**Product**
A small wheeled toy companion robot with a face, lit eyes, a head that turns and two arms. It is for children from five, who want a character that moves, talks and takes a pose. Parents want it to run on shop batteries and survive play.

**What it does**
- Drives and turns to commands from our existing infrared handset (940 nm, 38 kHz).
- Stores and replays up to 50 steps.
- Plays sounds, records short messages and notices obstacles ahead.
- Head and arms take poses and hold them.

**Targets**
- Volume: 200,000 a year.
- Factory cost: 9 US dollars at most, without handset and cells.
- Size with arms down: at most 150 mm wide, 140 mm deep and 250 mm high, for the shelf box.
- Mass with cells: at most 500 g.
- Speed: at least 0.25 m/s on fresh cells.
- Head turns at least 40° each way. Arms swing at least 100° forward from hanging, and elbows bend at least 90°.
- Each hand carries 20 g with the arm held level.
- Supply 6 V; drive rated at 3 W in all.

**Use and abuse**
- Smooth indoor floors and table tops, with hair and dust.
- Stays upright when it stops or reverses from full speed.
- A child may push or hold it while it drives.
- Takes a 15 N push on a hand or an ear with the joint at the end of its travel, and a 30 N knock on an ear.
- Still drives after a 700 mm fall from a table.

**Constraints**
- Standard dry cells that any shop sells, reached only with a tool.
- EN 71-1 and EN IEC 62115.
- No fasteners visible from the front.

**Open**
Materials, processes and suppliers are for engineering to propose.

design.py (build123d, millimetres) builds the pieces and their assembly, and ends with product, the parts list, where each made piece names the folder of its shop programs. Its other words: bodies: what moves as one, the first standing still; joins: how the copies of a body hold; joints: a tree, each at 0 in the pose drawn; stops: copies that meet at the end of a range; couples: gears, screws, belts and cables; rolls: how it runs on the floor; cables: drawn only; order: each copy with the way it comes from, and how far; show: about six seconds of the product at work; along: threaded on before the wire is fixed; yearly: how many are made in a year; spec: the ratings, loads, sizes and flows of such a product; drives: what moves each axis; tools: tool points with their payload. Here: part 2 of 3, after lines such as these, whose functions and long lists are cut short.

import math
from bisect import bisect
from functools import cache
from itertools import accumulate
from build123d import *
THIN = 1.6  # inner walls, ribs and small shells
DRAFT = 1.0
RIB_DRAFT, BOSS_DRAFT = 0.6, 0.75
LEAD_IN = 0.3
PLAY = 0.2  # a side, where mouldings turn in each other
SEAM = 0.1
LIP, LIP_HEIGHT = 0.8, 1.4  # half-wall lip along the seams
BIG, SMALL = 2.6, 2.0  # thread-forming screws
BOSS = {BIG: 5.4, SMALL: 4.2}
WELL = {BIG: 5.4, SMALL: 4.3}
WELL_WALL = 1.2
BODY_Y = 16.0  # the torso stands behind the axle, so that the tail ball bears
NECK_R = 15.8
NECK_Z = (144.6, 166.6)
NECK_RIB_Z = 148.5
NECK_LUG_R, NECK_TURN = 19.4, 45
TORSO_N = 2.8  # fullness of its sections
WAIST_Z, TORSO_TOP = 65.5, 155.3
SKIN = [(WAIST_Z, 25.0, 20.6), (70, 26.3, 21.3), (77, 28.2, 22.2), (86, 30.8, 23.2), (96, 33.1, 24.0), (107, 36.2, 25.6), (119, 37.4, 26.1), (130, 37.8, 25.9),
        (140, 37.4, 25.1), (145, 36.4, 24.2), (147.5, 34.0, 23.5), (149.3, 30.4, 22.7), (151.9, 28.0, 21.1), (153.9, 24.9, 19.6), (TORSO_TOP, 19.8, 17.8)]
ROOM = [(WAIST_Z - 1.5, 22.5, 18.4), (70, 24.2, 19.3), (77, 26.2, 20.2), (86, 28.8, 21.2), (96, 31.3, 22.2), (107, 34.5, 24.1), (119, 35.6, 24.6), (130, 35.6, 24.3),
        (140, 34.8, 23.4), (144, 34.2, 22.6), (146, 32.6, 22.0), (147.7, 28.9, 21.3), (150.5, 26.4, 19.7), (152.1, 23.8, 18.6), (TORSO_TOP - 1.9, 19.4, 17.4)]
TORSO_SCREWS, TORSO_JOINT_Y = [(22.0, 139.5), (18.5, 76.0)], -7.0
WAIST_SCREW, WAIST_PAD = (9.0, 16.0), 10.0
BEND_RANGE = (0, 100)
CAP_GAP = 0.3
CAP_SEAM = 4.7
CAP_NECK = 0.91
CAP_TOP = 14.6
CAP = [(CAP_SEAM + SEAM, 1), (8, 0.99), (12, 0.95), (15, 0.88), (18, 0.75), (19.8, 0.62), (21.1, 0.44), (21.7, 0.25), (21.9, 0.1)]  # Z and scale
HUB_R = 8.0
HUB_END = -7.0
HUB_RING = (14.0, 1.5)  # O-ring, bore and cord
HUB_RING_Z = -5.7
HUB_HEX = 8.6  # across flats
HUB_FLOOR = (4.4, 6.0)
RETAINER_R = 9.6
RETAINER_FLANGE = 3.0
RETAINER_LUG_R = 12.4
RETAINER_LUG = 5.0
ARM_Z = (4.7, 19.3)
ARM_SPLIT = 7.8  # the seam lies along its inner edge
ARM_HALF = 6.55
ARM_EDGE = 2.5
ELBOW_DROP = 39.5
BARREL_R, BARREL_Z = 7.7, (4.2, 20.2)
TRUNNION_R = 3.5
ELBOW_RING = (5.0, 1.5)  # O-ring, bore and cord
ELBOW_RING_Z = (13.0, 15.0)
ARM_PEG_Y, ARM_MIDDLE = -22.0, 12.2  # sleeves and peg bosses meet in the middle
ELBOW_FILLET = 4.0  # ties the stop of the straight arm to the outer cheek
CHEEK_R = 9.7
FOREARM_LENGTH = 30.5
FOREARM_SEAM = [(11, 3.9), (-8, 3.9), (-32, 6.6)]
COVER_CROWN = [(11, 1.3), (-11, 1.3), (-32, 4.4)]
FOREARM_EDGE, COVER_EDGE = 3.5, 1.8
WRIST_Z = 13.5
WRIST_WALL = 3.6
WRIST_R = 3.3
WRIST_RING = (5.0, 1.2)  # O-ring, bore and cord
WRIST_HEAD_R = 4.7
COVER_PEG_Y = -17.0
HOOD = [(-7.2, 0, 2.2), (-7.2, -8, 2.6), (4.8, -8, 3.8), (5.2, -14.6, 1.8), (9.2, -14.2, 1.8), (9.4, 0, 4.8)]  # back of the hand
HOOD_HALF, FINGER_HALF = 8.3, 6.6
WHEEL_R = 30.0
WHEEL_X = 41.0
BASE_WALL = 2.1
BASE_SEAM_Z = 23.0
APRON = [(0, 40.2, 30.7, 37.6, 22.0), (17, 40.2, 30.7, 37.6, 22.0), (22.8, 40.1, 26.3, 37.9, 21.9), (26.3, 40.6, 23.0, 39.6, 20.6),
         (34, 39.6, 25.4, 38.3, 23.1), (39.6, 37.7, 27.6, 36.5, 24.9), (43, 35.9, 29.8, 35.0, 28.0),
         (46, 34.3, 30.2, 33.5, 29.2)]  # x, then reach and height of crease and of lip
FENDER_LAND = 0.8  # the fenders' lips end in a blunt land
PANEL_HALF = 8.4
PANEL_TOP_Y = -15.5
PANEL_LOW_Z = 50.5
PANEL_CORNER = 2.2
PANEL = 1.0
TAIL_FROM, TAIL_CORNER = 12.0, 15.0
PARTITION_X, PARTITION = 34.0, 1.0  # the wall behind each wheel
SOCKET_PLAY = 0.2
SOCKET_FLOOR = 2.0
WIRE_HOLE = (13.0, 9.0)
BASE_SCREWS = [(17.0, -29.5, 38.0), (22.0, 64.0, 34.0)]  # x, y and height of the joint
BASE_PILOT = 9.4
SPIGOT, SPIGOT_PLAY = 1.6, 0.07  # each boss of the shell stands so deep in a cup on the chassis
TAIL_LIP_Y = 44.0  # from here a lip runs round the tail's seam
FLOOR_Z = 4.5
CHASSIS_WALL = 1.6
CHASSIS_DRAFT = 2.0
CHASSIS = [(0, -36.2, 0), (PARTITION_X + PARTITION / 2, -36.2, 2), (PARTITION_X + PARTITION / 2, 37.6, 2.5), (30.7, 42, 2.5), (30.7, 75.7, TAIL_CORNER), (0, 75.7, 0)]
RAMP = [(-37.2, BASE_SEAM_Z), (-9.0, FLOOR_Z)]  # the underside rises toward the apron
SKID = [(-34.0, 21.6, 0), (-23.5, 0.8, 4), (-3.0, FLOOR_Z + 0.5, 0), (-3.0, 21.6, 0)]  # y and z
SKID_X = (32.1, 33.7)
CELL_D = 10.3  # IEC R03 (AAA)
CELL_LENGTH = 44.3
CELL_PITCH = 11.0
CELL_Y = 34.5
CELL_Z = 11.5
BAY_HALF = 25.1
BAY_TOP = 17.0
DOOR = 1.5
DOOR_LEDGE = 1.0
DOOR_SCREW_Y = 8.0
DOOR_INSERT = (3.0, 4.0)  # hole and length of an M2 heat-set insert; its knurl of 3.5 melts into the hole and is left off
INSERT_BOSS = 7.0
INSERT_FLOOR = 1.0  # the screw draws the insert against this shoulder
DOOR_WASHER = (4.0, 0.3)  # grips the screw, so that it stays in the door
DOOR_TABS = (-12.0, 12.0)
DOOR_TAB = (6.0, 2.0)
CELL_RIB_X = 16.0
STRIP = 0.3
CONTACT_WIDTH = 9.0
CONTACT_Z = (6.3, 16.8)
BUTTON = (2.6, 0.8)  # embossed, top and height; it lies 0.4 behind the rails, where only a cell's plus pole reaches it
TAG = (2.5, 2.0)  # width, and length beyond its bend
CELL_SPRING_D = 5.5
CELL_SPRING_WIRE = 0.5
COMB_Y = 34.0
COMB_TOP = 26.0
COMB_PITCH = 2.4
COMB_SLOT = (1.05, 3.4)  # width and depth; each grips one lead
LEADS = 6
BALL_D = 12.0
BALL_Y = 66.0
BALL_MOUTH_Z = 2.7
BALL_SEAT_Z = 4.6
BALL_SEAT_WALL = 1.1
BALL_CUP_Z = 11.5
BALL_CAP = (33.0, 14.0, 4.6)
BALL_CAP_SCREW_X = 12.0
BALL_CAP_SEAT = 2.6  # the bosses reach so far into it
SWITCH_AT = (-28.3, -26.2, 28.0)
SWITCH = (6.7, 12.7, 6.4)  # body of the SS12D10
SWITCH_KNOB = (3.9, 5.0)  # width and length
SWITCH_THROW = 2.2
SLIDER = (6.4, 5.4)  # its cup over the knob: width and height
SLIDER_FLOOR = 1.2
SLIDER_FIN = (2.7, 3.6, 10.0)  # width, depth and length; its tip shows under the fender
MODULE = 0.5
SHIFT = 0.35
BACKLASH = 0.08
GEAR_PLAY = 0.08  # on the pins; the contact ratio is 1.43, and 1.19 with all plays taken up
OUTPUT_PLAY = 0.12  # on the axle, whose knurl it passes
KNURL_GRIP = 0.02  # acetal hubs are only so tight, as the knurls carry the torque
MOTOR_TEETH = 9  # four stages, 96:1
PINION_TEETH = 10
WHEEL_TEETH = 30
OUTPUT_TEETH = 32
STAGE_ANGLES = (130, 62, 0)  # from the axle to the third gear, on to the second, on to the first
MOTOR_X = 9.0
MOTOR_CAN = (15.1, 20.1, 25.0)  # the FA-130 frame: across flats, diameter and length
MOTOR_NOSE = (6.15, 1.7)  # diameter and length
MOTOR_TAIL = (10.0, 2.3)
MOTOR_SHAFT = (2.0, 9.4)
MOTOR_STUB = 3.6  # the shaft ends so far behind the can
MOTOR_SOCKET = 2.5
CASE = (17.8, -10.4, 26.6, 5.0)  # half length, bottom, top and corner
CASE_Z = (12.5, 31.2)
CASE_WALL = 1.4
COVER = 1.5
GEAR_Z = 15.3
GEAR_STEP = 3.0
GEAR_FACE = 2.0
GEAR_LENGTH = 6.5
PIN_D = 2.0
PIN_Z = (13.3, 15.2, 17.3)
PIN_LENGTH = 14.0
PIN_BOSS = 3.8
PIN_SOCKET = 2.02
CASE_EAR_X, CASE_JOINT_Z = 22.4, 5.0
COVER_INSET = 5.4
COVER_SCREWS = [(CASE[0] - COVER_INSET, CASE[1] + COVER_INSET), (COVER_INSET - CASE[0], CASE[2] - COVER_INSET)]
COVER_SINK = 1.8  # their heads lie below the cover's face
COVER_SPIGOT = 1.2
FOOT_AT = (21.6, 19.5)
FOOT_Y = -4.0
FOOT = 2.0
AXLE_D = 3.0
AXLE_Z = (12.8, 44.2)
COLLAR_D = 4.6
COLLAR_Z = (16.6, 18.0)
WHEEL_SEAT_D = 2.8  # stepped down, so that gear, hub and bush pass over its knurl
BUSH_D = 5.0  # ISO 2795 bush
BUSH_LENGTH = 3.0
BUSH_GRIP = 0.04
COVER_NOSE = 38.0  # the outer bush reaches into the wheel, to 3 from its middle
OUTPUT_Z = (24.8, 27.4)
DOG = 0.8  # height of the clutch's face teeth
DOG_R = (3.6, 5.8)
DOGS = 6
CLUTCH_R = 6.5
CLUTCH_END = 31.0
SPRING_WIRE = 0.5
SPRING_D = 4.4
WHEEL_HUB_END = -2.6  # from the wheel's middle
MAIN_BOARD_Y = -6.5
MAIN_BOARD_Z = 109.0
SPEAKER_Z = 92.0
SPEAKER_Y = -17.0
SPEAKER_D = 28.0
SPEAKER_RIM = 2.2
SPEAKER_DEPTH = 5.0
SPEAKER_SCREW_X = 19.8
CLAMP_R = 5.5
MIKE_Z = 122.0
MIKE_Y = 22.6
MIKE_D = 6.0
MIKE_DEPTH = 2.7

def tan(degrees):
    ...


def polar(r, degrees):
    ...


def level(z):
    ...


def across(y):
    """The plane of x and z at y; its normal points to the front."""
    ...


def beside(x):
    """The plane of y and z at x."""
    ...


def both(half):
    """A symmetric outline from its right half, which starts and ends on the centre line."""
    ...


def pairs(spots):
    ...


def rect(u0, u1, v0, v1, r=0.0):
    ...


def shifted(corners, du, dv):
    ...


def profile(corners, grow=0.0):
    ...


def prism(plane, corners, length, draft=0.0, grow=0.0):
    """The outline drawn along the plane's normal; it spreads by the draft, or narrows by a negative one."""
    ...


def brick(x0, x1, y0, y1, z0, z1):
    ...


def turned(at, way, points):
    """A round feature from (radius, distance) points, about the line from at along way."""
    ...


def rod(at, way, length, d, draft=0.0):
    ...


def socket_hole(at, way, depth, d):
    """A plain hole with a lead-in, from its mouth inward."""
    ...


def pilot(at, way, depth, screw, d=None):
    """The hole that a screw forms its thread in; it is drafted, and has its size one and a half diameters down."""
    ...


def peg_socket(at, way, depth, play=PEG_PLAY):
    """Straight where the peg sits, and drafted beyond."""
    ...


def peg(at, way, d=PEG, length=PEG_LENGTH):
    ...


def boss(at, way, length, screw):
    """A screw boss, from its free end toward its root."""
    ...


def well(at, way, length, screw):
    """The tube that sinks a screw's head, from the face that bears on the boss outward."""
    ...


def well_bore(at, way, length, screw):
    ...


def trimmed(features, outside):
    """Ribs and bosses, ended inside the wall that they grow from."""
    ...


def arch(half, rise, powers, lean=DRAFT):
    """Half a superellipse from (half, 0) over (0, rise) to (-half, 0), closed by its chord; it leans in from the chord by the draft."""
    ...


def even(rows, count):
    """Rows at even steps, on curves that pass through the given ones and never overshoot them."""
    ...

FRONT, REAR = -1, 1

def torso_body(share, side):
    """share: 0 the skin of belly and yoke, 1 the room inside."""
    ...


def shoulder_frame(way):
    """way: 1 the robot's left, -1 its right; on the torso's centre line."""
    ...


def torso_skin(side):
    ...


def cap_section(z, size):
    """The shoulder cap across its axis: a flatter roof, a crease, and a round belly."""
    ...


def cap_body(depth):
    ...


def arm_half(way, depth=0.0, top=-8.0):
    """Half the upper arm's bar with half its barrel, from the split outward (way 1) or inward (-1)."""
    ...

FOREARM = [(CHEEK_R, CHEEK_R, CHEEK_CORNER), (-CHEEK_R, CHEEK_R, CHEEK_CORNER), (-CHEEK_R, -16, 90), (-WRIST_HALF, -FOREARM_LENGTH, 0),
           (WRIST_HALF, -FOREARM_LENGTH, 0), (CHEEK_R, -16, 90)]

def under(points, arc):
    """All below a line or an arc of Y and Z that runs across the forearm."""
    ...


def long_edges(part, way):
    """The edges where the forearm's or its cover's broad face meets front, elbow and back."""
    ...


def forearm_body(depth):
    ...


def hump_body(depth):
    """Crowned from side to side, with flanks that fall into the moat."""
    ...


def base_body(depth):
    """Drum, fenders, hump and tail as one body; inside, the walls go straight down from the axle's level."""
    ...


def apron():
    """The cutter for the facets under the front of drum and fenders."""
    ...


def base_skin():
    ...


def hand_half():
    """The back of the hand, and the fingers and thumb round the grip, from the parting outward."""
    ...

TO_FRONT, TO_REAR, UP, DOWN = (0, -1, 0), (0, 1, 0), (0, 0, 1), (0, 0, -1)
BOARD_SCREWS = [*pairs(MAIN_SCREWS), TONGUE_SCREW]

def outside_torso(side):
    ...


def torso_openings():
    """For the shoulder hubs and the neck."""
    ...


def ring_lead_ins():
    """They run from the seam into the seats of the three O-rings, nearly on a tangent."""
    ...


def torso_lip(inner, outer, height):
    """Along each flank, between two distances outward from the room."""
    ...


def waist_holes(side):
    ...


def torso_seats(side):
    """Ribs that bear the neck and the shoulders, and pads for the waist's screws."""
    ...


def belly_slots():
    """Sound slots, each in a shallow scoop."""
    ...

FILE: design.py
def make_torso_front():
    shells = [(x, TORSO_JOINT_Y, z) for x, z in pairs(TORSO_SCREWS)]
    smalls = [(x, MAIN_BOARD_Y, MAIN_BOARD_Z + z) for x, z in BOARD_SCREWS] + [(x, SPEAKER_Y + SPEAKER_DEPTH, z) for x, z in pairs([(SPEAKER_SCREW_X, SPEAKER_Z)])]
    r, rim = SPEAKER_D / 2 + SEAM, SPEAKER_RIM
    seat = turned((0, SPEAKER_Y, SPEAKER_Z), TO_FRONT, [(r + LEAD_IN, -rim), (r + 1.3, -rim), (r + 1.45, 9), (r - 1.0, 9), (r - 1.15, 0), (r, 0), (r, LEAD_IN - rim)])
    with BuildPart() as shell:
        add(torso_skin(FRONT))
        add(torso_body(1, FRONT), mode=Mode.SUBTRACT)
        add(torso_lip(-0.6, LIP + 1.5 * SEAM, LIP_HEIGHT + PLAY), mode=Mode.SUBTRACT)  # rebate
        add(belly_slots(), mode=Mode.SUBTRACT)
        bosses = [boss(at, TO_FRONT, 22, BIG) for at in shells] + [boss(at, TO_FRONT, 22, SMALL) for at in smalls]
        add(trimmed(bosses + torso_seats(FRONT) + [seat], outside_torso(FRONT)))
        add([pilot(at, TO_FRONT, at[1] - room_y(at[0], at[2]) - 0.6, BIG) for at in shells], mode=Mode.SUBTRACT)
        add([pilot(at, TO_FRONT, min(at[1] - room_y(at[0], at[2]) - 0.3, 9), SMALL) for at in smalls], mode=Mode.SUBTRACT)
        add(torso_openings() + waist_holes(FRONT), mode=Mode.SUBTRACT)
        add(ring_lead_ins(), mode=Mode.SUBTRACT)
    return shell.part


def room_y(x, z):
    _, a, b = min(even(ROOM, 100), key=lambda row: abs(row[0] - z))
    return -b * (1 - (abs(x) / a) ** TORSO_N) ** (1 / TORSO_N)


def torso_wells(feature):
    return [feature((x, TORSO_JOINT_Y, z), TO_REAR, 36, BIG) for x, z in pairs(TORSO_SCREWS)]


def make_torso_rear():
    stops = [prism(across(0), rect(way * (NECK_R + 0.7), way * (NECK_LUG_R - 0.3), NECK_Z[0] + 0.6, NECK_RIB_Z), -26, RIB_DRAFT) for way in (1, -1)]
    for way in (1, -1):
        for up in (1, -1):  # the retainer's lug meets these at the ends of the arm's swing
            stop = rect(up * (RETAINER_R + 0.2), up * (RETAINER_LUG_R + 0.2), HUB_END - RETAINER_FLANGE, HUB_END + 1)
            stops.append(shoulder_frame(way) * prism(beside(way * RETAINER_LUG / 2), stop, way * 26, RIB_DRAFT))
    r = MIKE_D / 2
    pocket = turned((0, MIKE_Y, MIKE_Z), TO_REAR, [(r + LEAD_IN, -MIKE_DEPTH), (r + 1.3, -MIKE_DEPTH), (r + 1.4, 6), (r - 0.7, 6), (r - 0.8, 0), (r + 0.08, 0),
        (r + 0.1, LEAD_IN - MIKE_DEPTH)])
    with BuildPart() as shell:
        add(torso_skin(REAR))
        add(torso_body(1, REAR), mode=Mode.SUBTRACT)
        add(torso_lip(SEAM / 2, LIP + SEAM / 2, LIP_HEIGHT))
        add(trimmed(torso_wells(well) + torso_seats(REAR) + stops + [pocket], outside_torso(REAR)))
        add(torso_wells(well_bore) + torso_openings() + waist_holes(REAR), mode=Mode.SUBTRACT)
        add(ring_lead_ins(), mode=Mode.SUBTRACT)
        with BuildSketch(across(MIKE_Y)):  # sound hole
            with Locations((0, MIKE_Z)):
                Circle(0.8)
        extrude(amount=-8, mode=Mode.SUBTRACT)
    return shell.part


def make_speaker_clamp():
    """A ribbed strap across the magnet."""
    with BuildPart() as clamp:
        with BuildSketch():
            SlotCenterToCenter(2 * SPEAKER_SCREW_X, 6.4)
            Circle(CLAMP_R)
        extrude(amount=THIN)
        with BuildSketch(level(THIN)):
            SlotOverall(2 * SPEAKER_SCREW_X - 7, 1.2)
        extrude(amount=1.2)
        with Locations((SPEAKER_SCREW_X, 0, THIN), (-SPEAKER_SCREW_X, 0, THIN)):
            Hole(SMALL / 2 + 0.15)
    return clamp.part


# ---- Arms


def hexagon(flats):
    return [(*polar(flats / math.sqrt(3), 60 * k), 0.9) for k in range(6)]


def elbow_tube(way):
    """The sleeve in half a barrel, and its bore."""
    start, length = (0, -ELBOW_DROP, ARM_MIDDLE + way * SEAM / 2), abs(BARREL_Z[way > 0] - ARM_MIDDLE) - SEAM / 2
    r = TRUNNION_R + PLAY
    bore = turned(start, (0, 0, way), [(0, -1), (r + 0.04, -1), (r + 0.04, 0), (r - 0.05, length - 0.5), (r + 0.5, length + 0.04), (0, length + 0.04)])
    return rod(start, (0, 0, way), length - 0.5, 2 * (r + 1.15), RIB_DRAFT), bore


def shoulder_ring(depth):
    """The cap's inner band, which narrows toward the torso."""
    if not depth:
        return Solid.make_loft([cap_section(CAP_GAP, CAP_NECK), cap_section(CAP_SEAM, 1)])
    size = 1 - depth / CAP_TOP
    return Solid.make_loft([cap_section(CAP_GAP + depth, size - 0.06), cap_section(CAP_SEAM + 0.5, size), cap_section(ARM_SPLIT + 1, size + 0.012)], ruled=True)


def hub_socket():
    """Takes the retainer's hexagon."""
    return prism(level(HUB_END), hexagon(HUB_HEX + 0.2), HUB_FLOOR[0] - HUB_END, -RIB_DRAFT)


def make_upper_arm():
    """The inner half of the upper arm, with the cap's inner band and the hub that turns in the torso."""
    ring = HUB_RING[0] / 2
    tube, bore = elbow_tube(-1)
    with BuildPart() as arm:
        add(shoulder_ring(0))
        add(arm_half(-1))
        add(Solid.extrude(Face(cap_section(CAP_SEAM, 1)), (0, 0, ARM_EDGE)) & brick(SEAM + 0.05 - ARM_HALF, ARM_HALF - SEAM - 0.05, -20, -8, 0,
            ARM_SPLIT))  # the band rises under the bar's edges
        add([shoulder_ring(THIN), *arm_half(-1, THIN, top=-5)], mode=Mode.SUBTRACT)
        with BuildSketch(Plane.XZ):
            add(profile([(0, HUB_END, 0), (ring - 0.4, HUB_END, 0), (ring, HUB_END + 0.4, 0), (ring, HUB_RING_Z + 0.9, 0), (HUB_R - LEAD_IN, HUB_RING_Z + 0.9, 0),
                         (HUB_R - 0.05, HUB_RING_Z + 1.2, 0),
                         (HUB_R, CAP_GAP + 0.5, 0), (ring, CAP_GAP + 0.5, 0), (ring - 0.1, HUB_FLOOR[1], 0.8), (0, HUB_FLOOR[1], 0)]))
        revolve(axis=Axis.Z)
        add([tube, boss((0, ARM_PEG_Y, ARM_MIDDLE - SEAM / 2), DOWN, ARM_MIDDLE - ARM_Z[0] - 1, SMALL)])
        add([bore, hub_socket(), rod((0, 0, 0), UP, 8, BIG + 0.3), peg_socket((0, ARM_PEG_Y, ARM_MIDDLE - SEAM / 2), DOWN, 5.6)], mode=Mode.SUBTRACT)
    return arm.part


def cap_notch():
    """Where the inner half of the upper arm enters the cap."""
    return prism(level(ARM_SPLIT + SEAM / 2), rect(-ARM_HALF - SEAM, ARM_HALF + SEAM, -25, -7), -10, RIB_DRAFT)


def make_shoulder_cap():
    """The dome, with the outer half of the upper arm."""
    tube, bore = elbow_tube(1)
    with BuildPart() as cap:
        add(cap_body(0))
        add(arm_half(1))
        add(cap_body(THIN), mode=Mode.SUBTRACT)
        add(arm_half(1, THIN, top=-5) + [cap_notch()], mode=Mode.SUBTRACT)
        add([tube, boss((0, 0, HUB_FLOOR[1]), UP, CAP[-1][0] - HUB_FLOOR[1] - 1, BIG), rod((0, ARM_PEG_Y, ARM_MIDDLE + SEAM / 2), UP, ARM_Z[1] - ARM_MIDDLE - 1, 3.4,
            RIB_DRAFT)])
        add(peg((0, ARM_PEG_Y, ARM_MIDDLE + SEAM / 2), DOWN))
        add([bore, pilot((0, 0, HUB_FLOOR[1]), UP, CAP[-1][0] - HUB_FLOOR[1] - 1.8, BIG)], mode=Mode.SUBTRACT)
    return cap.part


def make_shoulder_retainer():
    """Flange, stop lug and hexagon; its screw draws hub and cap together."""
    with BuildPart() as retainer:
        with BuildSketch(level(HUB_END - SEAM / 2)):
            Circle(RETAINER_R)
            add(profile(rect(-RETAINER_LUG_R, 0, -RETAINER_LUG / 2, RETAINER_LUG / 2, 0.4)))
        extrude(amount=-RETAINER_FLANGE)
        add(prism(level(HUB_END - SEAM / 2), [(v, u, r) for u, v, r in hexagon(HUB_HEX)], HUB_FLOOR[0] - HUB_END + SEAM / 2, -RIB_DRAFT))
        chamfer(retainer.faces().sort_by(Axis.Z)[-1].edges(), LEAD_IN)
        add(well_bore((0, 0, HUB_FLOOR[0]), DOWN, 15, BIG), mode=Mode.SUBTRACT)
    return retainer.part


WRIST_Y = (-FOREARM_LENGTH, WRIST_WALL - FOREARM_LENGTH)
WRIST_GATE = WRIST_HEAD_R + PLAY


def wrist_bore():
    return rod((0, WRIST_Y[0] - 1, WRIST_Z), (0, 1, 0), WRIST_WALL + 1.5, 2 * (WRIST_R + PLAY))


def wrist_slot():
    """The hand's peg comes in by it, and a block on the cover closes it."""
    return prism(level(WRIST_Z), rect(-WRIST_GATE, WRIST_GATE, WRIST_Y[0] - 1, WRIST_Y[1] + 1), -12, RIB_DRAFT)


def elbow_opening():
    """Room for barrel and bar; its rear face is the stop when straight, its front face the stop when bent."""
    roof = BARREL_Z[1] + 0.3
    grow = ARM_HALF - (roof - ARM_SPLIT) * tan(DRAFT) + 0.01
    swept = prism(level(roof), [(grow - ELBOW_FILLET, -1, 0), (grow - ELBOW_FILLET, 16, 0), (-16, 16, 0), (*polar(16, 100 + BEND_RANGE[1]), 0), (0, -1, 0)], -20, DRAFT)
    corner = [(-grow - 20 * tan(DRAFT), roof - 20, 0), (0, roof - 20, 0), (0, roof, 0), (-grow, roof, ARM_EDGE)]
    bent = Rot(0, 0, BEND_RANGE[1]) * prism(across(15), corner, 15)
    straight = prism(across(16), [(0, roof - 20, 0), (grow + 20 * tan(DRAFT), roof - 20, 0), (grow, roof, ELBOW_FILLET), (0, roof, 0)], 17)
    return [swept, bent, straight, rod((0, 0, roof), DOWN, 20, 2 * (BARREL_R + SEAM), DRAFT), prism(level(roof), rect(-5.5, 5.5, -CHEEK_R - 1, -3), -20, RIB_DRAFT)]


@cache
def make_forearm_left():
    spigot, ring = ELBOW_RING[0] / 2, ELBOW_RING_Z
    with BuildPart() as forearm:
        add(forearm_body(0))
        chamfer(forearm.faces().sort_by(Axis.Y)[0].edges().sort_by(Axis.Z)[1:], 1.0)
        add(under(FOREARM_SEAM, False), mode=Mode.SUBTRACT)
        add(forearm_body(THIN) & prism(level(0), rect(-15, 15, WRIST_Y[1] - 0.15, -CHEEK_R + 0.5), 30, -RIB_DRAFT), mode=Mode.SUBTRACT)
        for cutter in elbow_opening():
            add(cutter, mode=Mode.SUBTRACT)
        add([wrist_bore(), wrist_slot()], mode=Mode.SUBTRACT)
        with BuildSketch(Plane.XZ):  # trunnion, with a step for the O-ring
            add(profile([(0, ring[0], 0), (spigot - LEAD_IN, ring[0], 0), (spigot, ring[0] + LEAD_IN, 0), (spigot, ring[1], 0), (TRUNNION_R - 0.4, ring[1], 0),
                         (TRUNNION_R - 0.08, ring[1] + LEAD_IN, 0),
                         (TRUNNION_R, BARREL_Z[1] + 1, 0), (0, BARREL_Z[1] + 1, 0)]))
        revolve(axis=Axis.Z)
        add(boss((0, COVER_PEG_Y, ARM_MIDDLE), UP, 10.7, SMALL))
        add([pilot((0, 0, ring[0]), UP, 8.4, SMALL), peg_socket((0, COVER_PEG_Y, ARM_MIDDLE), UP, 9.6)], mode=Mode.SUBTRACT)
    return forearm.part


def make_forearm_right():
    with BuildPart() as forearm:
        add(make_forearm_left())
        mirror(about=Plane.YZ, mode=Mode.REPLACE)
    return forearm.part


def cover_bore():
    return well_bore((0, 0, ELBOW_RING_Z[0]), DOWN, 14, SMALL)


def make_forearm_cover():
    """The inner cheek: it carries the other trunnion and closes the wrist's seat."""
    top = ELBOW_RING_Z[0]
    with BuildPart() as cover:
        add(prism(level(8), FOREARM, -9, -DRAFT))
        add(under(COVER_CROWN, True), mode=Mode.SUBTRACT)
        fillet(long_edges(cover.part, -1), COVER_EDGE)
        add(under([(y, z - SEAM / 2) for y, z in FOREARM_SEAM], False), mode=Mode.INTERSECT)
        with BuildSketch(Plane.XZ):
            add(profile([(0, 2, 0), (TRUNNION_R + 0.05, 2, 0), (TRUNNION_R - 0.07, top - LEAD_IN, 0), (TRUNNION_R - 0.4, top, 0), (0, top, 0)]))
        revolve(axis=Axis.Z)
        add(prism(level(WRIST_Z - SEAM), rect(SEAM - WRIST_GATE, WRIST_GATE - SEAM, WRIST_Y[0] + 0.25, WRIST_Y[1] - 0.1), 5.2 - WRIST_Z, RIB_DRAFT))
        add([rod((0, COVER_PEG_Y, ARM_MIDDLE), DOWN, ARM_MIDDLE - 3.5, 3.4, RIB_DRAFT), peg((0, COVER_PEG_Y, ARM_MIDDLE), UP)])
        add([wrist_bore(), cover_bore()], mode=Mode.SUBTRACT)
    return cover.part


def hand_pocket():
    """Cores the back of the hand from the side that faces the body."""
    return prism(beside(HOOD[0][0] - 1), rect(-5.9, -2.1, 2.2 - HOOD_HALF, HOOD_HALF - 2.2, 1.2), 14, -DRAFT)


def make_hand():
    """X outward, Y up, the grip along Z. Its mushroom peg has a groove for the O-ring."""
    middle, groove, root, neck = PLAY + WRIST_WALL / 2, WRIST_RING[1] * 0.7, WRIST_RING[0] / 2, WRIST_WALL + 2 * PLAY
    with BuildPart() as hand:
        add(hand_half())
        mirror(about=Plane.XY)
        with BuildSketch():
            add(profile([(0, -1, 0), (WRIST_R, -1, 0), (WRIST_R, middle - groove, 0), (root, middle - groove, 0), (root, middle + groove, 0),
                         (WRIST_R, middle + groove, 0), (WRIST_R, neck, 0),
                         (WRIST_HEAD_R, neck + 0.05, 0), (WRIST_HEAD_R, neck + 1.0, 0), (WRIST_HEAD_R - 1, neck + 1.5, 0), (0, neck + 1.6, 0)]))
        revolve(axis=Axis.Y)
        add(hand_pocket(), mode=Mode.SUBTRACT)
    return hand.part


# ---- Base

CELLS_Y = [CELL_Y + (k - 1.5) * CELL_PITCH for k in range(4)]
BAY_Y = (CELLS_Y[0] - CELL_PITCH / 2, CELLS_Y[-1] + CELL_PITCH / 2)
PLATE_X = BAY_HALF - SEAM  # the back of the contact plates
DOOR_TOP = FLOOR_Z + DOOR
DOOR_JOINT_Z = FLOOR_Z + 2 * THIN
DOOR_SEAT_Z = DOOR_JOINT_Z + DOOR_WASHER[1]
INSERT_TOP = DOOR_SEAT_Z + INSERT_FLOOR + DOOR_INSERT[1]
DOOR_END = BAY_Y[1] + DOOR_LEDGE
TAB_SILL = DOOR_END + 1.3  # where the floor starts that the door's tabs lie on
FEET = [(x, y) for x in (FOOT_AT[1], -FOOT_AT[1]) for y in (FOOT_AT[0], -FOOT_AT[0])]
LINKS = [(way, CELL_Y + k * CELL_PITCH) for way, k in ((1, -1), (-1, 0), (1, 1))]  # side and y; with the two ends, they set the cells in series
ENDS = [(-1, CELLS_Y[0]), (-1, CELLS_Y[-1])]  # minus and plus
CELL_SPRING_FITTED = 2 * (PLATE_X - STRIP) - BUTTON[1] - CELL_LENGTH
COMB_X = [(k - (LEADS - 1) / 2) * COMB_PITCH for k in range(LEADS)]
BALL_SEAT_R = BALL_D / 2 + PLAY + BALL_SEAT_WALL
BALL_CAP_Z = BALL_D + BALL_SEAT_WALL + PLAY
BALL_CAP_SCREWS = [(x, BALL_Y, BALL_CAP_Z + BALL_CAP_SEAT) for x in (BALL_CAP_SCREW_X, -BALL_CAP_SCREW_X)]
SLIDER_Z = SWITCH_AT[2] - SWITCH_KNOB[1] - PLAY - SLIDER_FLOOR  # the underside of its cup


def waist_socket(grow, floor):
    rows = [(floor, *SKIN[0][1:]), (WAIST_Z + 9, *(u + (v - u) * 2.05 for u, v in zip(SKIN[0][1:], SKIN[1][1:])))]
    halves = [[level(z) * arch(a + grow, side * (b + grow), (TORSO_N, TORSO_N), 1.5) for side in (FRONT, REAR)] for z, a, b in rows]
    return Pos(0, BODY_Y) * Solid.make_loft([Wire([half.edges().filter_by(GeomType.BSPLINE)[0] for half in pair]) for pair in halves], ruled=True)


def panel_field(grow):
    """Where the dotted panel lies on the hump: cut level at its foot and plumb at its top."""
    half = PANEL_HALF + grow
    return (prism(level(40), rect(-half, half, -60, PANEL_TOP_Y + grow, PANEL_CORNER), 40)
            & prism(across(0), rect(-half - 0.01, half + 0.01, PANEL_LOW_Z - grow, 90, PANEL_CORNER), 50))


def make_dotted_panel():
    with BuildPart() as panel:
        add(panel_field(0) & hump_body(0))
        add(hump_body(PANEL), mode=Mode.SUBTRACT)
    return panel.part


@cache
def outside_base():
    return brick(-60, 60, -60, 80, BASE_SEAM_Z + 2, 90) - base_body(BASE_WALL - 0.7)


def waist_screws():
    return [(x, BODY_Y + side * y) for x, y in pairs([WAIST_SCREW]) for side in (FRONT, REAR)]


def tail_lip(inner, outer, height):
    """The band round the tail's seam, between two depths below the chassis's outside."""
    half, end = CHASSIS[-2][:2]
    plan, low = rect(-half, half, 0, end, TAIL_CORNER), level(BASE_SEAM_Z - SEAM)
    band = prism(low, plan, height, 0, -outer) - prism(low, plan, height, 0, -inner)
    return band & brick(-60, 60, TAIL_LIP_Y - PLAY * (inner > CHASSIS_WALL), 80, 0, 40)

def fender_backs():
    """What the walls behind the fenders' facets take from the room inside."""
    lip = [(x, FENDER_LAND - reach) for x, _, _, reach, _ in APRON[3:-1]]
    plan = [(APRON[2][0], -45), (APRON[2][0], lip[0][1]), *lip, (lip[-1][0], -45)]
    return [prism(level(APRON[3][4] - 1), [(way * x, y, 0) for x, y in plan], 23, DRAFT) for way in (1, -1)]


def make_base_shell():
    x, y, z = SWITCH_AT
    bosses = [(way * x, y, z) for x, y, z in BASE_SCREWS for way in (1, -1)]
    partitions = [prism(level(BASE_SEAM_Z), rect(way * (PARTITION_X - PARTITION / 2), way * (PARTITION_X + PARTITION / 2), -38.0, 38.1), 50, RIB_DRAFT) for way in (1, -1)]
    keeper = prism(level(z + SWITCH[2] + SEAM), rect(0.5 - PARTITION_X, x + 1, y - 3.0, y - 1.8), 45, RIB_DRAFT)  # holds the switch down
    with BuildPart() as shell:
        add(base_skin())
        add(base_body(BASE_WALL).cut(*fender_backs()), mode=Mode.SUBTRACT)
        add(prism(level(APRON[3][4]), rect(-APRON[2][0] - 2, APRON[2][0] + 2, -39, 1.1 - APRON[0][3]), 23, DRAFT).cut(outside_base(), apron()))  # backs the apron's facet
        add(panel_field(SEAM) - hump_body(PANEL + SEAM / 2), mode=Mode.SUBTRACT)
        add(tail_lip(CHASSIS_WALL + 1, CHASSIS_WALL - LIP - SEAM, LIP_HEIGHT + PLAY), mode=Mode.SUBTRACT)  # rebate
        features = [boss(at, UP, 28, BIG) for at in bosses] + partitions + [keeper, waist_socket(SOCKET_PLAY + THIN, WAIST_Z - SOCKET_FLOOR)]
        add(trimmed(features, outside_base()))
        add(waist_socket(SOCKET_PLAY, WAIST_Z), mode=Mode.SUBTRACT)
        add([pilot(at, UP, BASE_PILOT + 3 * (at[1] > 0), BIG) for at in bosses], mode=Mode.SUBTRACT)
        with BuildSketch(level(WAIST_Z)):
            with Locations((0, BODY_Y)):
                RectangleRounded(2 * WIRE_HOLE[0], 2 * WIRE_HOLE[1], 5)
            with Locations(waist_screws()):
                Circle(BIG / 2 + 0.15)
        extrude(amount=-SOCKET_FLOOR, mode=Mode.SUBTRACT)
        r = BUSH_D / 2 + CASE_WALL + 0.5  # slots for the axles' bosses
        slot = [(-r - 0.3, BASE_SEAM_Z - 1, 0), (r + 0.3, BASE_SEAM_Z - 1, 0), (r, WHEEL_R + r, r - 0.2), (-r, WHEEL_R + r, r - 0.2)]
        add(prism(beside(-PARTITION_X - 2), slot, 2 * PARTITION_X + 4), mode=Mode.SUBTRACT)
    return shell.part


@cache
def chassis_body(depth):
    (y0, z0), (y1, z1) = RAMP
    with BuildPart() as tub:
        add(prism(level(BASE_SEAM_Z - SEAM + (depth > 0)), [(u, v, r and r + depth * (r < 5)) for u, v, r in both(CHASSIS)], -22, -CHASSIS_DRAFT, -depth))
        add(prism(beside(-50), [(y0 - (y1 - y0) * 0.2, z0 - (z1 - z0) * 0.2, 0), (y1, z1, 5), (80, z1, 0), (80, 40, 0), (-50, 40, 0)], 100, 0, -depth), mode=Mode.INTERSECT)
    return tub.part


def bay_room(grow):
    """The battery bay, or its walls."""
    return prism(level(BAY_TOP + grow), rect(-BAY_HALF, BAY_HALF, *BAY_Y), FLOOR_Z - BAY_TOP - grow + (0.5 if grow else -1), RIB_DRAFT, grow)


def door_outline():
    x, (front, rear), lug = BAY_HALF + DOOR_LEDGE, BAY_Y, 3.8
    return both([(0, DOOR_SCREW_Y - lug, 0), (lug, DOOR_SCREW_Y - lug, lug - 0.2), (lug, front - DOOR_LEDGE, 0.3), (x, front - DOOR_LEDGE, 1), (x, rear + DOOR_LEDGE, 1),
                 (0, rear + DOOR_LEDGE, 0)])


def tab_windows():
    """Through the bay's rear wall, for the door's tabs."""
    return [brick(x - DOOR_TAB[0] / 2 - PLAY, x + DOOR_TAB[0] / 2 + PLAY, BAY_Y[1] - 1, TAB_SILL, FLOOR_Z - 1, FLOOR_Z + CHASSIS_WALL + 2) for x in DOOR_TABS]


def tag_windows():
    """Each contact's tag comes up through one, and is bent down on the bay's wall."""
    half = TAG[0] / 2 + LEAD_IN
    return [brick(way * (BAY_HALF + THIN + 0.5), way * (BAY_HALF - 1.2), y - half, y + half, BAY_TOP, BAY_TOP + THIN + 1) for way, y in LINKS + ENDS]


def chassis_wells(feature):
    return [feature((way * x, y, z), DOWN, z - 2, BIG) for x, y, z in BASE_SCREWS for way in (1, -1)]


def switch_plan(wide, long, *_):
    x, y, _ = SWITCH_AT
    return rect(x - wide / 2, x + wide / 2, y - long / 2, y + long / 2)


def slider_way(wide, long, *_):
    """The room that a part of the slider needs from off to on."""
    return switch_plan(wide + 2 * PLAY, long + SWITCH_THROW + 4 * PLAY)


def slider_recess(grow):
    """In the underside, below the switch."""
    return prism(level(SLIDER_Z - PLAY - THIN + grow), slider_way(SLIDER[0], SLIDER[0]), -10, DRAFT, grow)


def ball_cup():
    """Its mouth is narrower than the ball, and the ball's seat stands on its ledge."""
    r, wide = BALL_D / 2 + PLAY, BALL_SEAT_R + SEAM
    return [(r - 0.75, BALL_MOUTH_Z), (r, BALL_SEAT_Z), (wide, BALL_SEAT_Z), (wide + 0.1, BALL_CUP_Z - LEAD_IN), (wide + 0.1 + LEAD_IN, BALL_CUP_Z)]


def skid(way):
    plan = prism(level(1), rect(way * SKID_X[0], way * SKID_X[1], -40, 0), BASE_SEAM_Z, RIB_DRAFT)
    return plan & prism(beside(-PARTITION_X - 2), SKID, 2 * PARTITION_X + 4)


def spigot_cup(at):
    """On a screw well: it takes the end of the shell's boss."""
    r, wide = BOSS[BIG] / 2 + SPIGOT_PLAY, WELL[BIG] / 2 + WELL_WALL
    return turned(at, UP, [(r, 0), (wide, 0), (wide - 0.05, SPIGOT), (r + 0.03 + LEAD_IN, SPIGOT), (r + 0.03, SPIGOT - LEAD_IN)])


def make_chassis():
    x, y, z = SWITCH_AT
    r = BALL_SEAT_R + SEAM
    outside = brick(-60, 60, -60, 80, -5, BASE_SEAM_Z - 1) - chassis_body(CHASSIS_WALL / 2)
    with BuildPart() as chassis:
        add(chassis_body(0))
        add([skid(way) for way in (1, -1)])
        add(chassis_body(CHASSIS_WALL), mode=Mode.SUBTRACT)
        add(tail_lip(CHASSIS_WALL, CHASSIS_WALL - LIP, LIP_HEIGHT))
        feet = [boss((*at, WHEEL_R + FOOT_Y), DOWN, WHEEL_R + FOOT_Y - (BAY_TOP + 0.5 if at[1] > 0 else 8), SMALL) for at in FEET]
        door_boss = [rod((0, DOOR_SCREW_Y, DOOR_SEAT_Z + THIN), DOWN, 4.7, 9.6, RIB_DRAFT),
                     rod((0, DOOR_SCREW_Y, INSERT_TOP), DOWN, DOOR_INSERT[1], INSERT_BOSS, BOSS_DRAFT)]
        cap_bosses = [boss(at, DOWN, at[2] - FLOOR_Z - 1, SMALL) for at in BALL_CAP_SCREWS]
        ledge = prism(level(DOOR_TOP + 1.3), door_outline(), -2.5, 0, 1.2)
        pads = [prism(level(z + SWITCH[2] / 2), switch_plan(*SWITCH), -20, RIB_DRAFT, 1.3),
                prism(level(BASE_SEAM_Z - 1.5), rect(-PARTITION_X, x, y - SWITCH[1] / 2, y + SWITCH[1] / 2), -14, RIB_DRAFT, 1.0)]
        web = prism(level(BALL_CUP_Z), rect(-4.5, 4.5, BAY_Y[1] + 1, BALL_Y - 5), FLOOR_Z + 1 - BALL_CUP_Z, DRAFT)  # ties the ball's cup to the bay
        add(trimmed(chassis_wells(well) + feet + door_boss + cap_bosses + pads + [bay_room(THIN), ledge, web], outside))
        add([spigot_cup((way * u, v, w)) for u, v, w in BASE_SCREWS for way in (1, -1)])
        add(turned((0, BALL_Y, 0), UP, [(0, BALL_MOUTH_Z), (r + 0.2, BALL_MOUTH_Z), (r + 1.4, FLOOR_Z + 0.3), (r + 1.3, BALL_CUP_Z), (0, BALL_CUP_Z)]))
        add([bay_room(0), prism(level(DOOR_TOP), door_outline(), -3, 0, SEAM), *tab_windows(), *tag_windows(), slider_recess(0)], mode=Mode.SUBTRACT)
        add([rod((0, DOOR_SCREW_Y, DOOR_SEAT_Z), DOWN, 4, 7.0, DRAFT), rod((0, DOOR_SCREW_Y, DOOR_SEAT_Z), UP, INSERT_FLOOR, SMALL + 0.3),
             socket_hole((0, DOOR_SCREW_Y, INSERT_TOP), DOWN, DOOR_INSERT[1], DOOR_INSERT[0])], mode=Mode.SUBTRACT)
        for way, rails in ((1, (0, 2, 4)), (-1, (0, 1, 3, 4))):  # rails in front of the contacts' edges
            for k in rails:
                middle, face = BAY_Y[0] + k * CELL_PITCH, PLATE_X - STRIP - SEAM
                ends = max(middle - 1.9, BAY_Y[0] - 0.5), min(middle + 1.9, BAY_Y[1] + 0.5)
                add(prism(level(DOOR_TOP + SEAM), rect(way * (face - 1.1), way * (face - 0.1), *ends), BAY_TOP - DOOR_TOP + 0.4, 0.5))
                ends = max(middle - 0.8, BAY_Y[0] - 0.5), min(middle + 0.8, BAY_Y[1] + 0.5)
                add(prism(level(DOOR_TOP + SEAM), rect(way * (face - 0.5), way * (BAY_HALF + 0.6), *ends), BAY_TOP - DOOR_TOP + 0.4, 0.5))
        beds = [rod((-BAY_HALF, y, CELL_Z), (1, 0, 0), 2 * BAY_HALF, CELL_D + 0.3) for y in CELLS_Y]
        for way in (1, -1):  # cradles for the cells
            add(prism(level(CELL_Z + 2.2), rect(way * CELL_RIB_X - 0.6, way * CELL_RIB_X + 0.6, BAY_Y[0] - 0.5, BAY_Y[1] + 0.5), BAY_TOP - CELL_Z - 1.7, DRAFT).cut(*beds))
        add(prism(level(COMB_TOP), rect(COMB_X[0] - 2, COMB_X[-1] + 2, COMB_Y - 0.6, COMB_Y + 0.6), BAY_TOP + 0.5 - COMB_TOP,
                  RIB_DRAFT))  # a comb relieves the leads' joints
        gap, floor = COMB_SLOT[0] / 2, COMB_TOP - COMB_SLOT[1]
        notch = [(-gap, floor, 0), (gap, floor, 0), (gap + 0.03, COMB_TOP - 0.5, 0), (gap + LEAD_IN, COMB_TOP, 0), (-gap - LEAD_IN, COMB_TOP, 0),
                 (-gap - 0.03, COMB_TOP - 0.5, 0)]
        add([prism(across(COMB_Y + 1), shifted(notch, u, 0), 2) for u in COMB_X], mode=Mode.SUBTRACT)
        add(chassis_wells(well_bore) + [pilot(at, DOWN, 7.2, SMALL) for at in BALL_CAP_SCREWS + [(*spot, WHEEL_R + FOOT_Y) for spot in FEET]], mode=Mode.SUBTRACT)
        add(turned((0, BALL_Y, 0), UP, [(0, BALL_MOUTH_Z), *ball_cup(), (0, BALL_CUP_Z)]), mode=Mode.SUBTRACT)
        add(prism(level(z), switch_plan(*SWITCH), SWITCH[2], DRAFT, SEAM), mode=Mode.SUBTRACT)
        add(prism(level(SLIDER_Z - PLAY), slider_way(SLIDER[0], SLIDER[0]), z - SLIDER_Z + PLAY, RIB_DRAFT), mode=Mode.SUBTRACT)
        with BuildSketch(level(SLIDER_Z)):  # slot for the slider's fin
            add(profile(slider_way(*SLIDER_FIN)))
        extrude(amount=-2 * THIN, mode=Mode.SUBTRACT)
    return chassis.part


def make_switch_slider():
    """A cup over the switch's knob, with the fin that a finger moves."""
    wide, deep, long = SLIDER_FIN
    with BuildPart() as slider:
        with BuildSketch(level(SLIDER[1])):
            RectangleRounded(SLIDER[0], SLIDER[0], 0.6)
        extrude(amount=-SLIDER[1], taper=RIB_DRAFT)
        with BuildSketch():
            RectangleRounded(wide, deep, 0.8)
        extrude(amount=-long, taper=RIB_DRAFT)
        chamfer(slider.faces().sort_by(Axis.Z)[0].edges(), LEAD_IN)
        with BuildSketch(level(SLIDER_FLOOR)):
            Rectangle(SWITCH_KNOB[0] + 2 * SEAM, SWITCH_KNOB[0] + 2 * SEAM)
        extrude(amount=SLIDER[1], taper=-RIB_DRAFT, mode=Mode.SUBTRACT)
    return slider.part


def make_ball_seat():
    """A thimble of acetal, which bears the ball at its top and round its equator: the ball rolls on any floor with a friction above 0.2."""
    r, top = BALL_D / 2 + PLAY, BALL_D - BALL_SEAT_Z
    with BuildPart() as seat:
        with BuildSketch(Plane.XZ):
            add(profile([(r, 0, 0), (BALL_SEAT_R, 0, 0), (BALL_SEAT_R - 0.15, BALL_CAP_Z - BALL_SEAT_Z, 3.5), (0, BALL_CAP_Z - BALL_SEAT_Z, 0), (0, top, 0),
                         (r - 0.15, top, 2.3)]))
        revolve(axis=Axis.Z)
    return seat.part


def make_ball_cap():
    """Holds the ball's seat in its cup. Being of zinc, it also weights the tail."""
    wide, deep, high = BALL_CAP
    with BuildPart() as cap:
        add(prism(level(0), rect(-wide / 2, wide / 2, -deep / 2, deep / 2, 3), high, -DRAFT))
        for x in (BALL_CAP_SCREW_X, -BALL_CAP_SCREW_X):
            add([rod((x, 0, BALL_CAP_SEAT), DOWN, high, BOSS[SMALL] + 2 * PLAY, DRAFT), well_bore((x, 0, BALL_CAP_SEAT), UP, high, SMALL)], mode=Mode.SUBTRACT)
    return cap.part


def make_battery_door():
    """Two tabs at the rear, and a sunk screw in front."""
    high = FLOOR_Z + CHASSIS_WALL + SEAM
    with BuildPart() as door:
        with BuildSketch(level(FLOOR_Z)):
            add(profile(door_outline()))
        extrude(amount=DOOR)
        with BuildSketch(level(DOOR_TOP)):  # ribs that bear the cells
            with Locations((CELL_RIB_X, CELL_Y), (-CELL_RIB_X, CELL_Y)):
                SlotOverall(4 * CELL_PITCH - 6, 1.2, rotation=90)
        extrude(amount=CELL_Z - CELL_D / 2 - DOOR_TOP)
        add(rod((0, DOOR_SCREW_Y, DOOR_JOINT_Z), DOWN, DOOR_JOINT_Z - FLOOR_Z - 0.5, 6.3, 5))
        for x in DOOR_TABS:
            tab = [(BAY_Y[1] - 0.2, DOOR_TOP - 0.5, 0), (DOOR_END, DOOR_TOP - 0.5, 0), (DOOR_END, high, 0), (TAB_SILL + DOOR_TAB[1], high, 0),
                   (TAB_SILL + DOOR_TAB[1], high + 0.9, 0),
                   (TAB_SILL + 1, high + 1.2, 0), (BAY_Y[1] - 0.2, high + 1.2, 0.3)]
            add(prism(beside(x - DOOR_TAB[0] / 2), tab, DOOR_TAB[0]))
        add(well_bore((0, DOOR_SCREW_Y, DOOR_JOINT_Z), DOWN, 4, SMALL), mode=Mode.SUBTRACT)
    return door.part


def button_spots(cells):
    return [((k - (cells - 1) / 2) * CELL_PITCH, CELL_Z - CONTACT_Z[0]) for k in range(cells)]


def contact_outline(cells, tag):
    half, high = ((cells - 1) * CELL_PITCH + CONTACT_WIDTH) / 2, CONTACT_Z[1] - CONTACT_Z[0]
    plate = [(0, 0, 0), (half, 0, 0.5), (half, high, 0.5)]
    return both(plate + ([(TAG[0] / 2, high, 0), (TAG[0] / 2, high + tag, 0), (0, high + tag, 0)] if tag else [(0, high, 0)]))


FLAT_TAG = TAG[1] + math.pi / 2 * 1.5 * STRIP


def contact(cells, bent=True):
    """A plate with a button for each cell, and a tag that is bent over once the plate is in its slot: X along the bay, Y up, Z toward the cells."""
    (top, rise), high = BUTTON, CONTACT_Z[1] - CONTACT_Z[0]
    with BuildPart() as plate:
        with BuildSketch():
            add(profile(contact_outline(cells, 0 if bent else FLAT_TAG)))
        extrude(amount=STRIP)
        for z, mode in ((STRIP, Mode.ADD), (0, Mode.SUBTRACT)):
            with Locations([(*at, z) for at in button_spots(cells)]):
                Cone(top / 2 + rise, top / 2, rise, align=(Align.CENTER, Align.CENTER, Align.MIN), mode=mode)
        if bent:
            with BuildSketch(Plane.YZ):
                with BuildLine():
                    bend = JernArc((high, STRIP / 2), (1, 0), 1.5 * STRIP, -90)
                    Line(bend @ 1, bend @ 1 + (bend % 1) * TAG[1])
                trace(line_width=STRIP)
            extrude(amount=TAG[0] / 2, both=True)
    return plate.part


def make_link_contact():
    return contact(2)


def make_end_contact():
    return contact(1)


def make_cell_spring():
    """Soldered round a button, at each cell's minus pole."""
    with BuildPart() as spring:
        with BuildSketch():
            Circle(CELL_SPRING_D / 2)
            Circle(CELL_SPRING_D / 2 - CELL_SPRING_WIRE, mode=Mode.SUBTRACT)
        extrude(amount=CELL_SPRING_FITTED)
    return spring.part


# ---- Drive


def gear_centres():
    """Of the motor, the three compound gears and the axle."""
    spots = [Vector(0, 0)]
    for angle, teeth in zip(STAGE_ANGLES, (OUTPUT_TEETH, WHEEL_TEETH, WHEEL_TEETH)):
        spots.append(spots[-1] + polar(MODULE * (teeth + PINION_TEETH) / 2, angle))
    apart = MODULE * (MOTOR_TEETH + WHEEL_TEETH) / 2
    spots.append(Vector(MOTOR_X, spots[-1].Y - math.sqrt(apart ** 2 - (MOTOR_X - spots[-1].X) ** 2)))
    return [(p.X, p.Y) for p in spots[::-1]]


CENTRES = gear_centres()
MOTOR_Y, PINS = CENTRES[0][1], CENTRES[1:4]
MESHES = [(MOTOR_TEETH, WHEEL_TEETH), (PINION_TEETH, WHEEL_TEETH), (PINION_TEETH, WHEEL_TEETH), (PINION_TEETH, OUTPUT_TEETH)]


def gear_turns():
    """How each gear stands so that its teeth mesh with those before it."""
    turns = [0.0]
    for (a, b), (small, large) in zip(zip(CENTRES, CENTRES[1:]), MESHES):
        toward = math.degrees(math.atan2(b[1] - a[1], b[0] - a[0]))
        turns.append(toward + 180 + 180 / large - (turns[-1] - toward) * small / large)
    return turns


def tip_radius(teeth):
    return MODULE * (teeth / 2 + 1 + (SHIFT if teeth < 17 else -SHIFT))


def spur(teeth):
    """Involute teeth of 20 degrees; pinions are shifted out and wheels in."""
    shift, pitch = SHIFT if teeth < 17 else -SHIFT, MODULE * teeth / 2
    base, tip, root = pitch * math.cos(math.radians(20)), tip_radius(teeth), pitch + MODULE * (shift - 1.25)
    involute = lambda r: math.tan(a := math.acos(min(base / r, 1))) - a
    thick = MODULE * (math.pi / 2 + 2 * shift * tan(20)) - BACKLASH * (0.25 if teeth < 17 else 0.75)
    half = lambda r: math.degrees(thick / 2 / pitch + involute(pitch) - involute(r))
    start, edges = max(base, root), []
    for k in range(teeth):
        for way in (-1, 1):
            flank = [polar(r, 360 * k / teeth + way * half(r)) for r in (start, start + (tip - start) * 0.4, tip)]
            edges.append(Edge.make_three_point_arc(*flank))
        edges.append(Edge.make_line(polar(tip, 360 * k / teeth - half(tip)), polar(tip, 360 * k / teeth + half(tip))))
        edges.append(Edge.make_three_point_arc(polar(start, 360 * k / teeth + half(start)), polar(root, 360 * (k + 0.5) / teeth),
                                               polar(start, 360 * (k + 1) / teeth - half(start))))
    return Face(Wire(edges))


def bore(d, z0, z1):
    """A through hole with a lead-in at each end."""
    r, lead = d / 2, min(LEAD_IN, d / 10)
    return turned((0, 0, 0), UP, [(0, z0), (r + lead, z0), (r, z0 + lead), (r, z1 - lead), (r + lead, z1), (0, z1)])


def make_motor_pinion():
    with BuildPart() as pinion:
        with BuildSketch():
            add(spur(MOTOR_TEETH))
        extrude(amount=GEAR_FACE + 1.6)
        add(bore(MOTOR_SHAFT[0] - KNURL_GRIP, 0, GEAR_FACE + 1.6), mode=Mode.SUBTRACT)
    return pinion.part


def make_compound_gear():
    with BuildPart() as gear:
        with BuildSketch():
            add(spur(WHEEL_TEETH))
        extrude(amount=GEAR_FACE)
        with BuildSketch(level(GEAR_FACE)):
            add(spur(PINION_TEETH))
        extrude(amount=GEAR_LENGTH - GEAR_FACE)
        add(bore(PIN_D + GEAR_PLAY, 0, GEAR_LENGTH), mode=Mode.SUBTRACT)
    return gear.part


def dogs(z, way, turn):
    """Face teeth with flanks of 45 degrees, which ride over each other when the wheel is forced."""
    teeth = []
    for k in range(DOGS):
        sections = []
        for r in DOG_R:
            mid = r * tan(90 / DOGS) - 0.03
            sections.append(Wire.make_polygon([(r, -mid - DOG / 2, z), (r, mid + DOG / 2, z), (r, mid - DOG / 2 + 0.05, z + way * (DOG - 0.05)),
                                               (r, DOG / 2 - mid - 0.05, z + way * (DOG - 0.05))]))
        teeth.append(Rot(0, 0, 360 * (k + turn) / DOGS) * Solid.make_loft(sections, ruled=True))
    return teeth


def make_output_gear():
    """It idles on the axle, and drives it through the clutch hub."""
    face = OUTPUT_Z[1] - OUTPUT_Z[0]
    with BuildPart() as gear:
        with BuildSketch():
            add(spur(OUTPUT_TEETH))
        extrude(amount=face)
        add(dogs(face, 1, 0))
        with BuildSketch(level(face)):  # the land that the spring holds against the hub
            Circle(DOG_R[0] - 0.6)
        extrude(amount=DOG / 2)
        add(bore(AXLE_D + OUTPUT_PLAY, 0, face + DOG / 2), mode=Mode.SUBTRACT)
    return gear.part


def make_clutch_hub():
    long = CLUTCH_END - OUTPUT_Z[1] - DOG
    with BuildPart() as hub:
        Cylinder(CLUTCH_R, THIN, align=(Align.CENTER, Align.CENTER, Align.MIN))
        with BuildSketch(level(-DOG / 2)):
            Circle(DOG_R[0] - 0.6)
        extrude(amount=long + DOG / 2)
        add(dogs(0, -1, 0.5))
        add(bore(AXLE_D - KNURL_GRIP, -DOG / 2, long), mode=Mode.SUBTRACT)
    return hub.part


def make_clutch_spring():
    with BuildPart() as spring:
        with BuildSketch():
            Circle(SPRING_D / 2)
            Circle(SPRING_D / 2 - SPRING_WIRE, mode=Mode.SUBTRACT)
        extrude(amount=OUTPUT_Z[0] - COLLAR_Z[1])
    return spring.part


AXLE = [(0, AXLE_Z[0]), (AXLE_D / 2 - LEAD_IN, AXLE_Z[0]), (AXLE_D / 2, AXLE_Z[0] + LEAD_IN), (AXLE_D / 2, COLLAR_Z[0]), (COLLAR_D / 2 - PLAY, COLLAR_Z[0]),
        (COLLAR_D / 2, COLLAR_Z[0] + PLAY),
        (COLLAR_D / 2, COLLAR_Z[1] - SEAM), (COLLAR_D / 2 - SEAM, COLLAR_Z[1]), (AXLE_D / 2, COLLAR_Z[1]), (AXLE_D / 2, WHEEL_X + WHEEL_HUB_END),
        (WHEEL_SEAT_D / 2, WHEEL_X + WHEEL_HUB_END + PLAY), (WHEEL_SEAT_D / 2, AXLE_Z[1] - 0.5), (WHEEL_SEAT_D / 2 - LEAD_IN, AXLE_Z[1]), (0, AXLE_Z[1])]


def make_axle():
    """With a collar for the spring, and knurls for clutch hub and wheel; the wheel is pressed home on its end."""
    with BuildPart() as axle:
        with BuildSketch(Plane.XZ):
            Polygon(*AXLE, align=None)
        revolve(axis=Axis.Z)
    return axle.part


CASE_OUTLINE = rect(-CASE[0], CASE[0], *CASE[1:])
CASE_FLOOR = CASE_Z[0] + COVER
BUSH_Z = (COLLAR_Z[0] - PLAY - BUSH_LENGTH, COVER_NOSE - BUSH_LENGTH)  # the axle's collar shuts in the one, the wheel's hub the other
COVER_JOINT_Z = CASE_Z[1] + COVER - COVER_SINK - THIN


def can(grow):
    """The 130 motor's section: a circle with two flats."""
    with BuildSketch() as section:
        Circle(MOTOR_CAN[1] / 2 + grow)
        Rectangle(MOTOR_CAN[0] + 2 * grow, 2 * MOTOR_CAN[1], mode=Mode.INTERSECT)
    return section.face()


def can_socket(x):
    """Takes one end of a motor, with a lead-in."""
    mouth = CASE_Z[0] - MOTOR_SOCKET
    steps = ((mouth, SEAM + LEAD_IN), (mouth + LEAD_IN, SEAM), (CASE_Z[0], SEAM))
    return Solid.make_loft([Pos(x, MOTOR_Y, z) * can(grow).outer_wire() for z, grow in steps], ruled=True)


def case_well(feature):
    return feature((-CASE_EAR_X, MOTOR_Y, CASE_JOINT_Z), UP, CASE_FLOOR - CASE_JOINT_Z, SMALL)


def make_gear_case():
    """Two of these, one turned round, clamp both motors between them; each holds one wheel's gears."""
    back, rim = CASE_Z
    with BuildPart() as case:
        add(prism(level(back), CASE_OUTLINE, rim - back, -RIB_DRAFT))
        add(prism(level(CASE_FLOOR), CASE_OUTLINE, rim, RIB_DRAFT, -CASE_WALL - 0.2), mode=Mode.SUBTRACT)
        with BuildSketch(level(back)):  # ears for the posts
            with Locations((0, MOTOR_Y)):
                SlotCenterToCenter(2 * CASE_EAR_X, 7.4)
        extrude(amount=COVER)
        with BuildSketch(level(back)):  # sockets for the motors
            with Locations((MOTOR_X, MOTOR_Y), (-MOTOR_X, MOTOR_Y)):
                add(can(1.25))
            add(profile(rect(-2, 2, MOTOR_Y - 6, MOTOR_Y + 6)))
        extrude(amount=-MOTOR_SOCKET)
        add([can_socket(x) for x in (MOTOR_X, -MOTOR_X)], mode=Mode.SUBTRACT)
        add([boss((CASE_EAR_X, MOTOR_Y, -CASE_JOINT_Z), UP, back + CASE_JOINT_Z + 0.5, SMALL), case_well(well)])
        for at, corner in zip(COVER_SCREWS, (-45, 135)):  # bosses for the cover, each tied to its corner
            add(boss((*at, COVER_JOINT_Z), DOWN, COVER_JOINT_Z - back - 0.5, SMALL))
            add(Pos(at) * Rot(0, 0, corner) * prism(level(COVER_JOINT_Z - 0.5), rect(1, COVER_INSET - 0.9, -0.5, 0.5), back + 1 - COVER_JOINT_Z, RIB_DRAFT))
        for k, at in enumerate(PINS):
            add(rod((*at, GEAR_Z + k * GEAR_STEP - PLAY), DOWN, GEAR_Z + k * GEAR_STEP - back - 1, PIN_BOSS, RIB_DRAFT))
        add([rod((0, 0, COLLAR_Z[0] - PLAY), DOWN, BUSH_LENGTH, BUSH_D + 2 * CASE_WALL), rod((-MOTOR_X, MOTOR_Y, back + 0.5), UP, MOTOR_TAIL[1] + 0.9, MOTOR_TAIL[0] + 2.6),
             rod((-MOTOR_X, MOTOR_Y, back + 0.5), UP, MOTOR_STUB + 1, MOTOR_SHAFT[0] + 3.2)])
        for way in (1, -1):  # forked feet
            x, z = FOOT_AT
            add(prism(level(back), rect(way * (CASE[0] - 1), way * (x + 2.8), FOOT_Y - 0.06, FOOT_Y + FOOT + 0.06), z + 2.6 - back, -0.5))
            fork = rect(way * x - SMALL / 2 - 0.15, way * x + SMALL / 2 + 0.15, z - SMALL / 2 - 0.15, z + 6, SMALL / 2)
            add(prism(across(FOOT_Y + FOOT + 1), fork, FOOT + 2), mode=Mode.SUBTRACT)
        add([case_well(well_bore), pilot((CASE_EAR_X, MOTOR_Y, -CASE_JOINT_Z), UP, 8, SMALL)], mode=Mode.SUBTRACT)
        add([pilot((*at, COVER_JOINT_Z), DOWN, 8, SMALL) for at in COVER_SCREWS], mode=Mode.SUBTRACT)
        for k, at in enumerate(PINS):
            mouth = GEAR_Z + k * GEAR_STEP - PLAY
            add(socket_hole((*at, mouth), DOWN, mouth - PIN_Z[k], PIN_SOCKET), mode=Mode.SUBTRACT)
        add([socket_hole((0, 0, COLLAR_Z[0] - PLAY), DOWN, BUSH_LENGTH, BUSH_D - BUSH_GRIP), rod((0, 0, CASE_FLOOR), DOWN, 4.5, AXLE_D + 0.5)], mode=Mode.SUBTRACT)
        add(rod((MOTOR_X, MOTOR_Y, back), UP, COVER, MOTOR_NOSE[0] + SEAM), mode=Mode.SUBTRACT)  # for one motor's nose
        add(rod((-MOTOR_X, MOTOR_Y, back), UP, MOTOR_TAIL[1] + PLAY, MOTOR_TAIL[0] + PLAY), mode=Mode.SUBTRACT)  # and the other's tail
        add(rod((-MOTOR_X, MOTOR_Y, back), UP, MOTOR_STUB + 0.4, MOTOR_SHAFT[0] + 0.8), mode=Mode.SUBTRACT)  # with the end of its shaft
    return case.part


def make_gear_cover():
    """A spigot centres it in the case, and two wells sink its screws."""
    rim = CASE_Z[1]
    edge = (CASE_Z[0] - rim) * tan(RIB_DRAFT)
    spigot = (rim - CASE_FLOOR) * tan(RIB_DRAFT) - CASE_WALL - 0.2 - SEAM / 2
    with BuildPart() as cover:
        with BuildSketch(level(rim)):
            add(profile(CASE_OUTLINE, edge))
        extrude(amount=COVER)
        with BuildSketch(level(rim)):
            add(profile(CASE_OUTLINE, spigot))
            add(profile(CASE_OUTLINE, spigot - 1), mode=Mode.SUBTRACT)
        extrude(amount=-COVER_SPIGOT)
        chamfer(cover.faces().sort_by(Axis.Z)[0].outer_wire().edges(), LEAD_IN)
        add([rod((*at, COVER_JOINT_Z), UP, rim - COVER_JOINT_Z + 0.5, WELL[SMALL] + 2) for at in COVER_SCREWS])
        for k, at in enumerate(PINS):
            mouth = GEAR_Z + k * GEAR_STEP + GEAR_LENGTH + PLAY
            add(rod((*at, mouth), UP, rim - mouth + 0.5, PIN_BOSS + 0.2, RIB_DRAFT))
            add(socket_hole((*at, mouth), UP, PIN_Z[k] + PIN_LENGTH + 0.3 - mouth, PIN_SOCKET), mode=Mode.SUBTRACT)
        add(rod((0, 0, COVER_NOSE), DOWN, COVER_NOSE - rim - COVER, BUSH_D + 2 * CASE_WALL, DRAFT))
        add([socket_hole((0, 0, COVER_NOSE), DOWN, BUSH_LENGTH, BUSH_D - BUSH_GRIP), rod((0, 0, rim), UP, COVER_NOSE - rim, AXLE_D + 0.5, RIB_DRAFT)], mode=Mode.SUBTRACT)
        add([well_bore((*at, COVER_JOINT_Z), UP, THIN + COVER_SINK + 1, SMALL) for at in COVER_SCREWS], mode=Mode.SUBTRACT)
    return cover.part
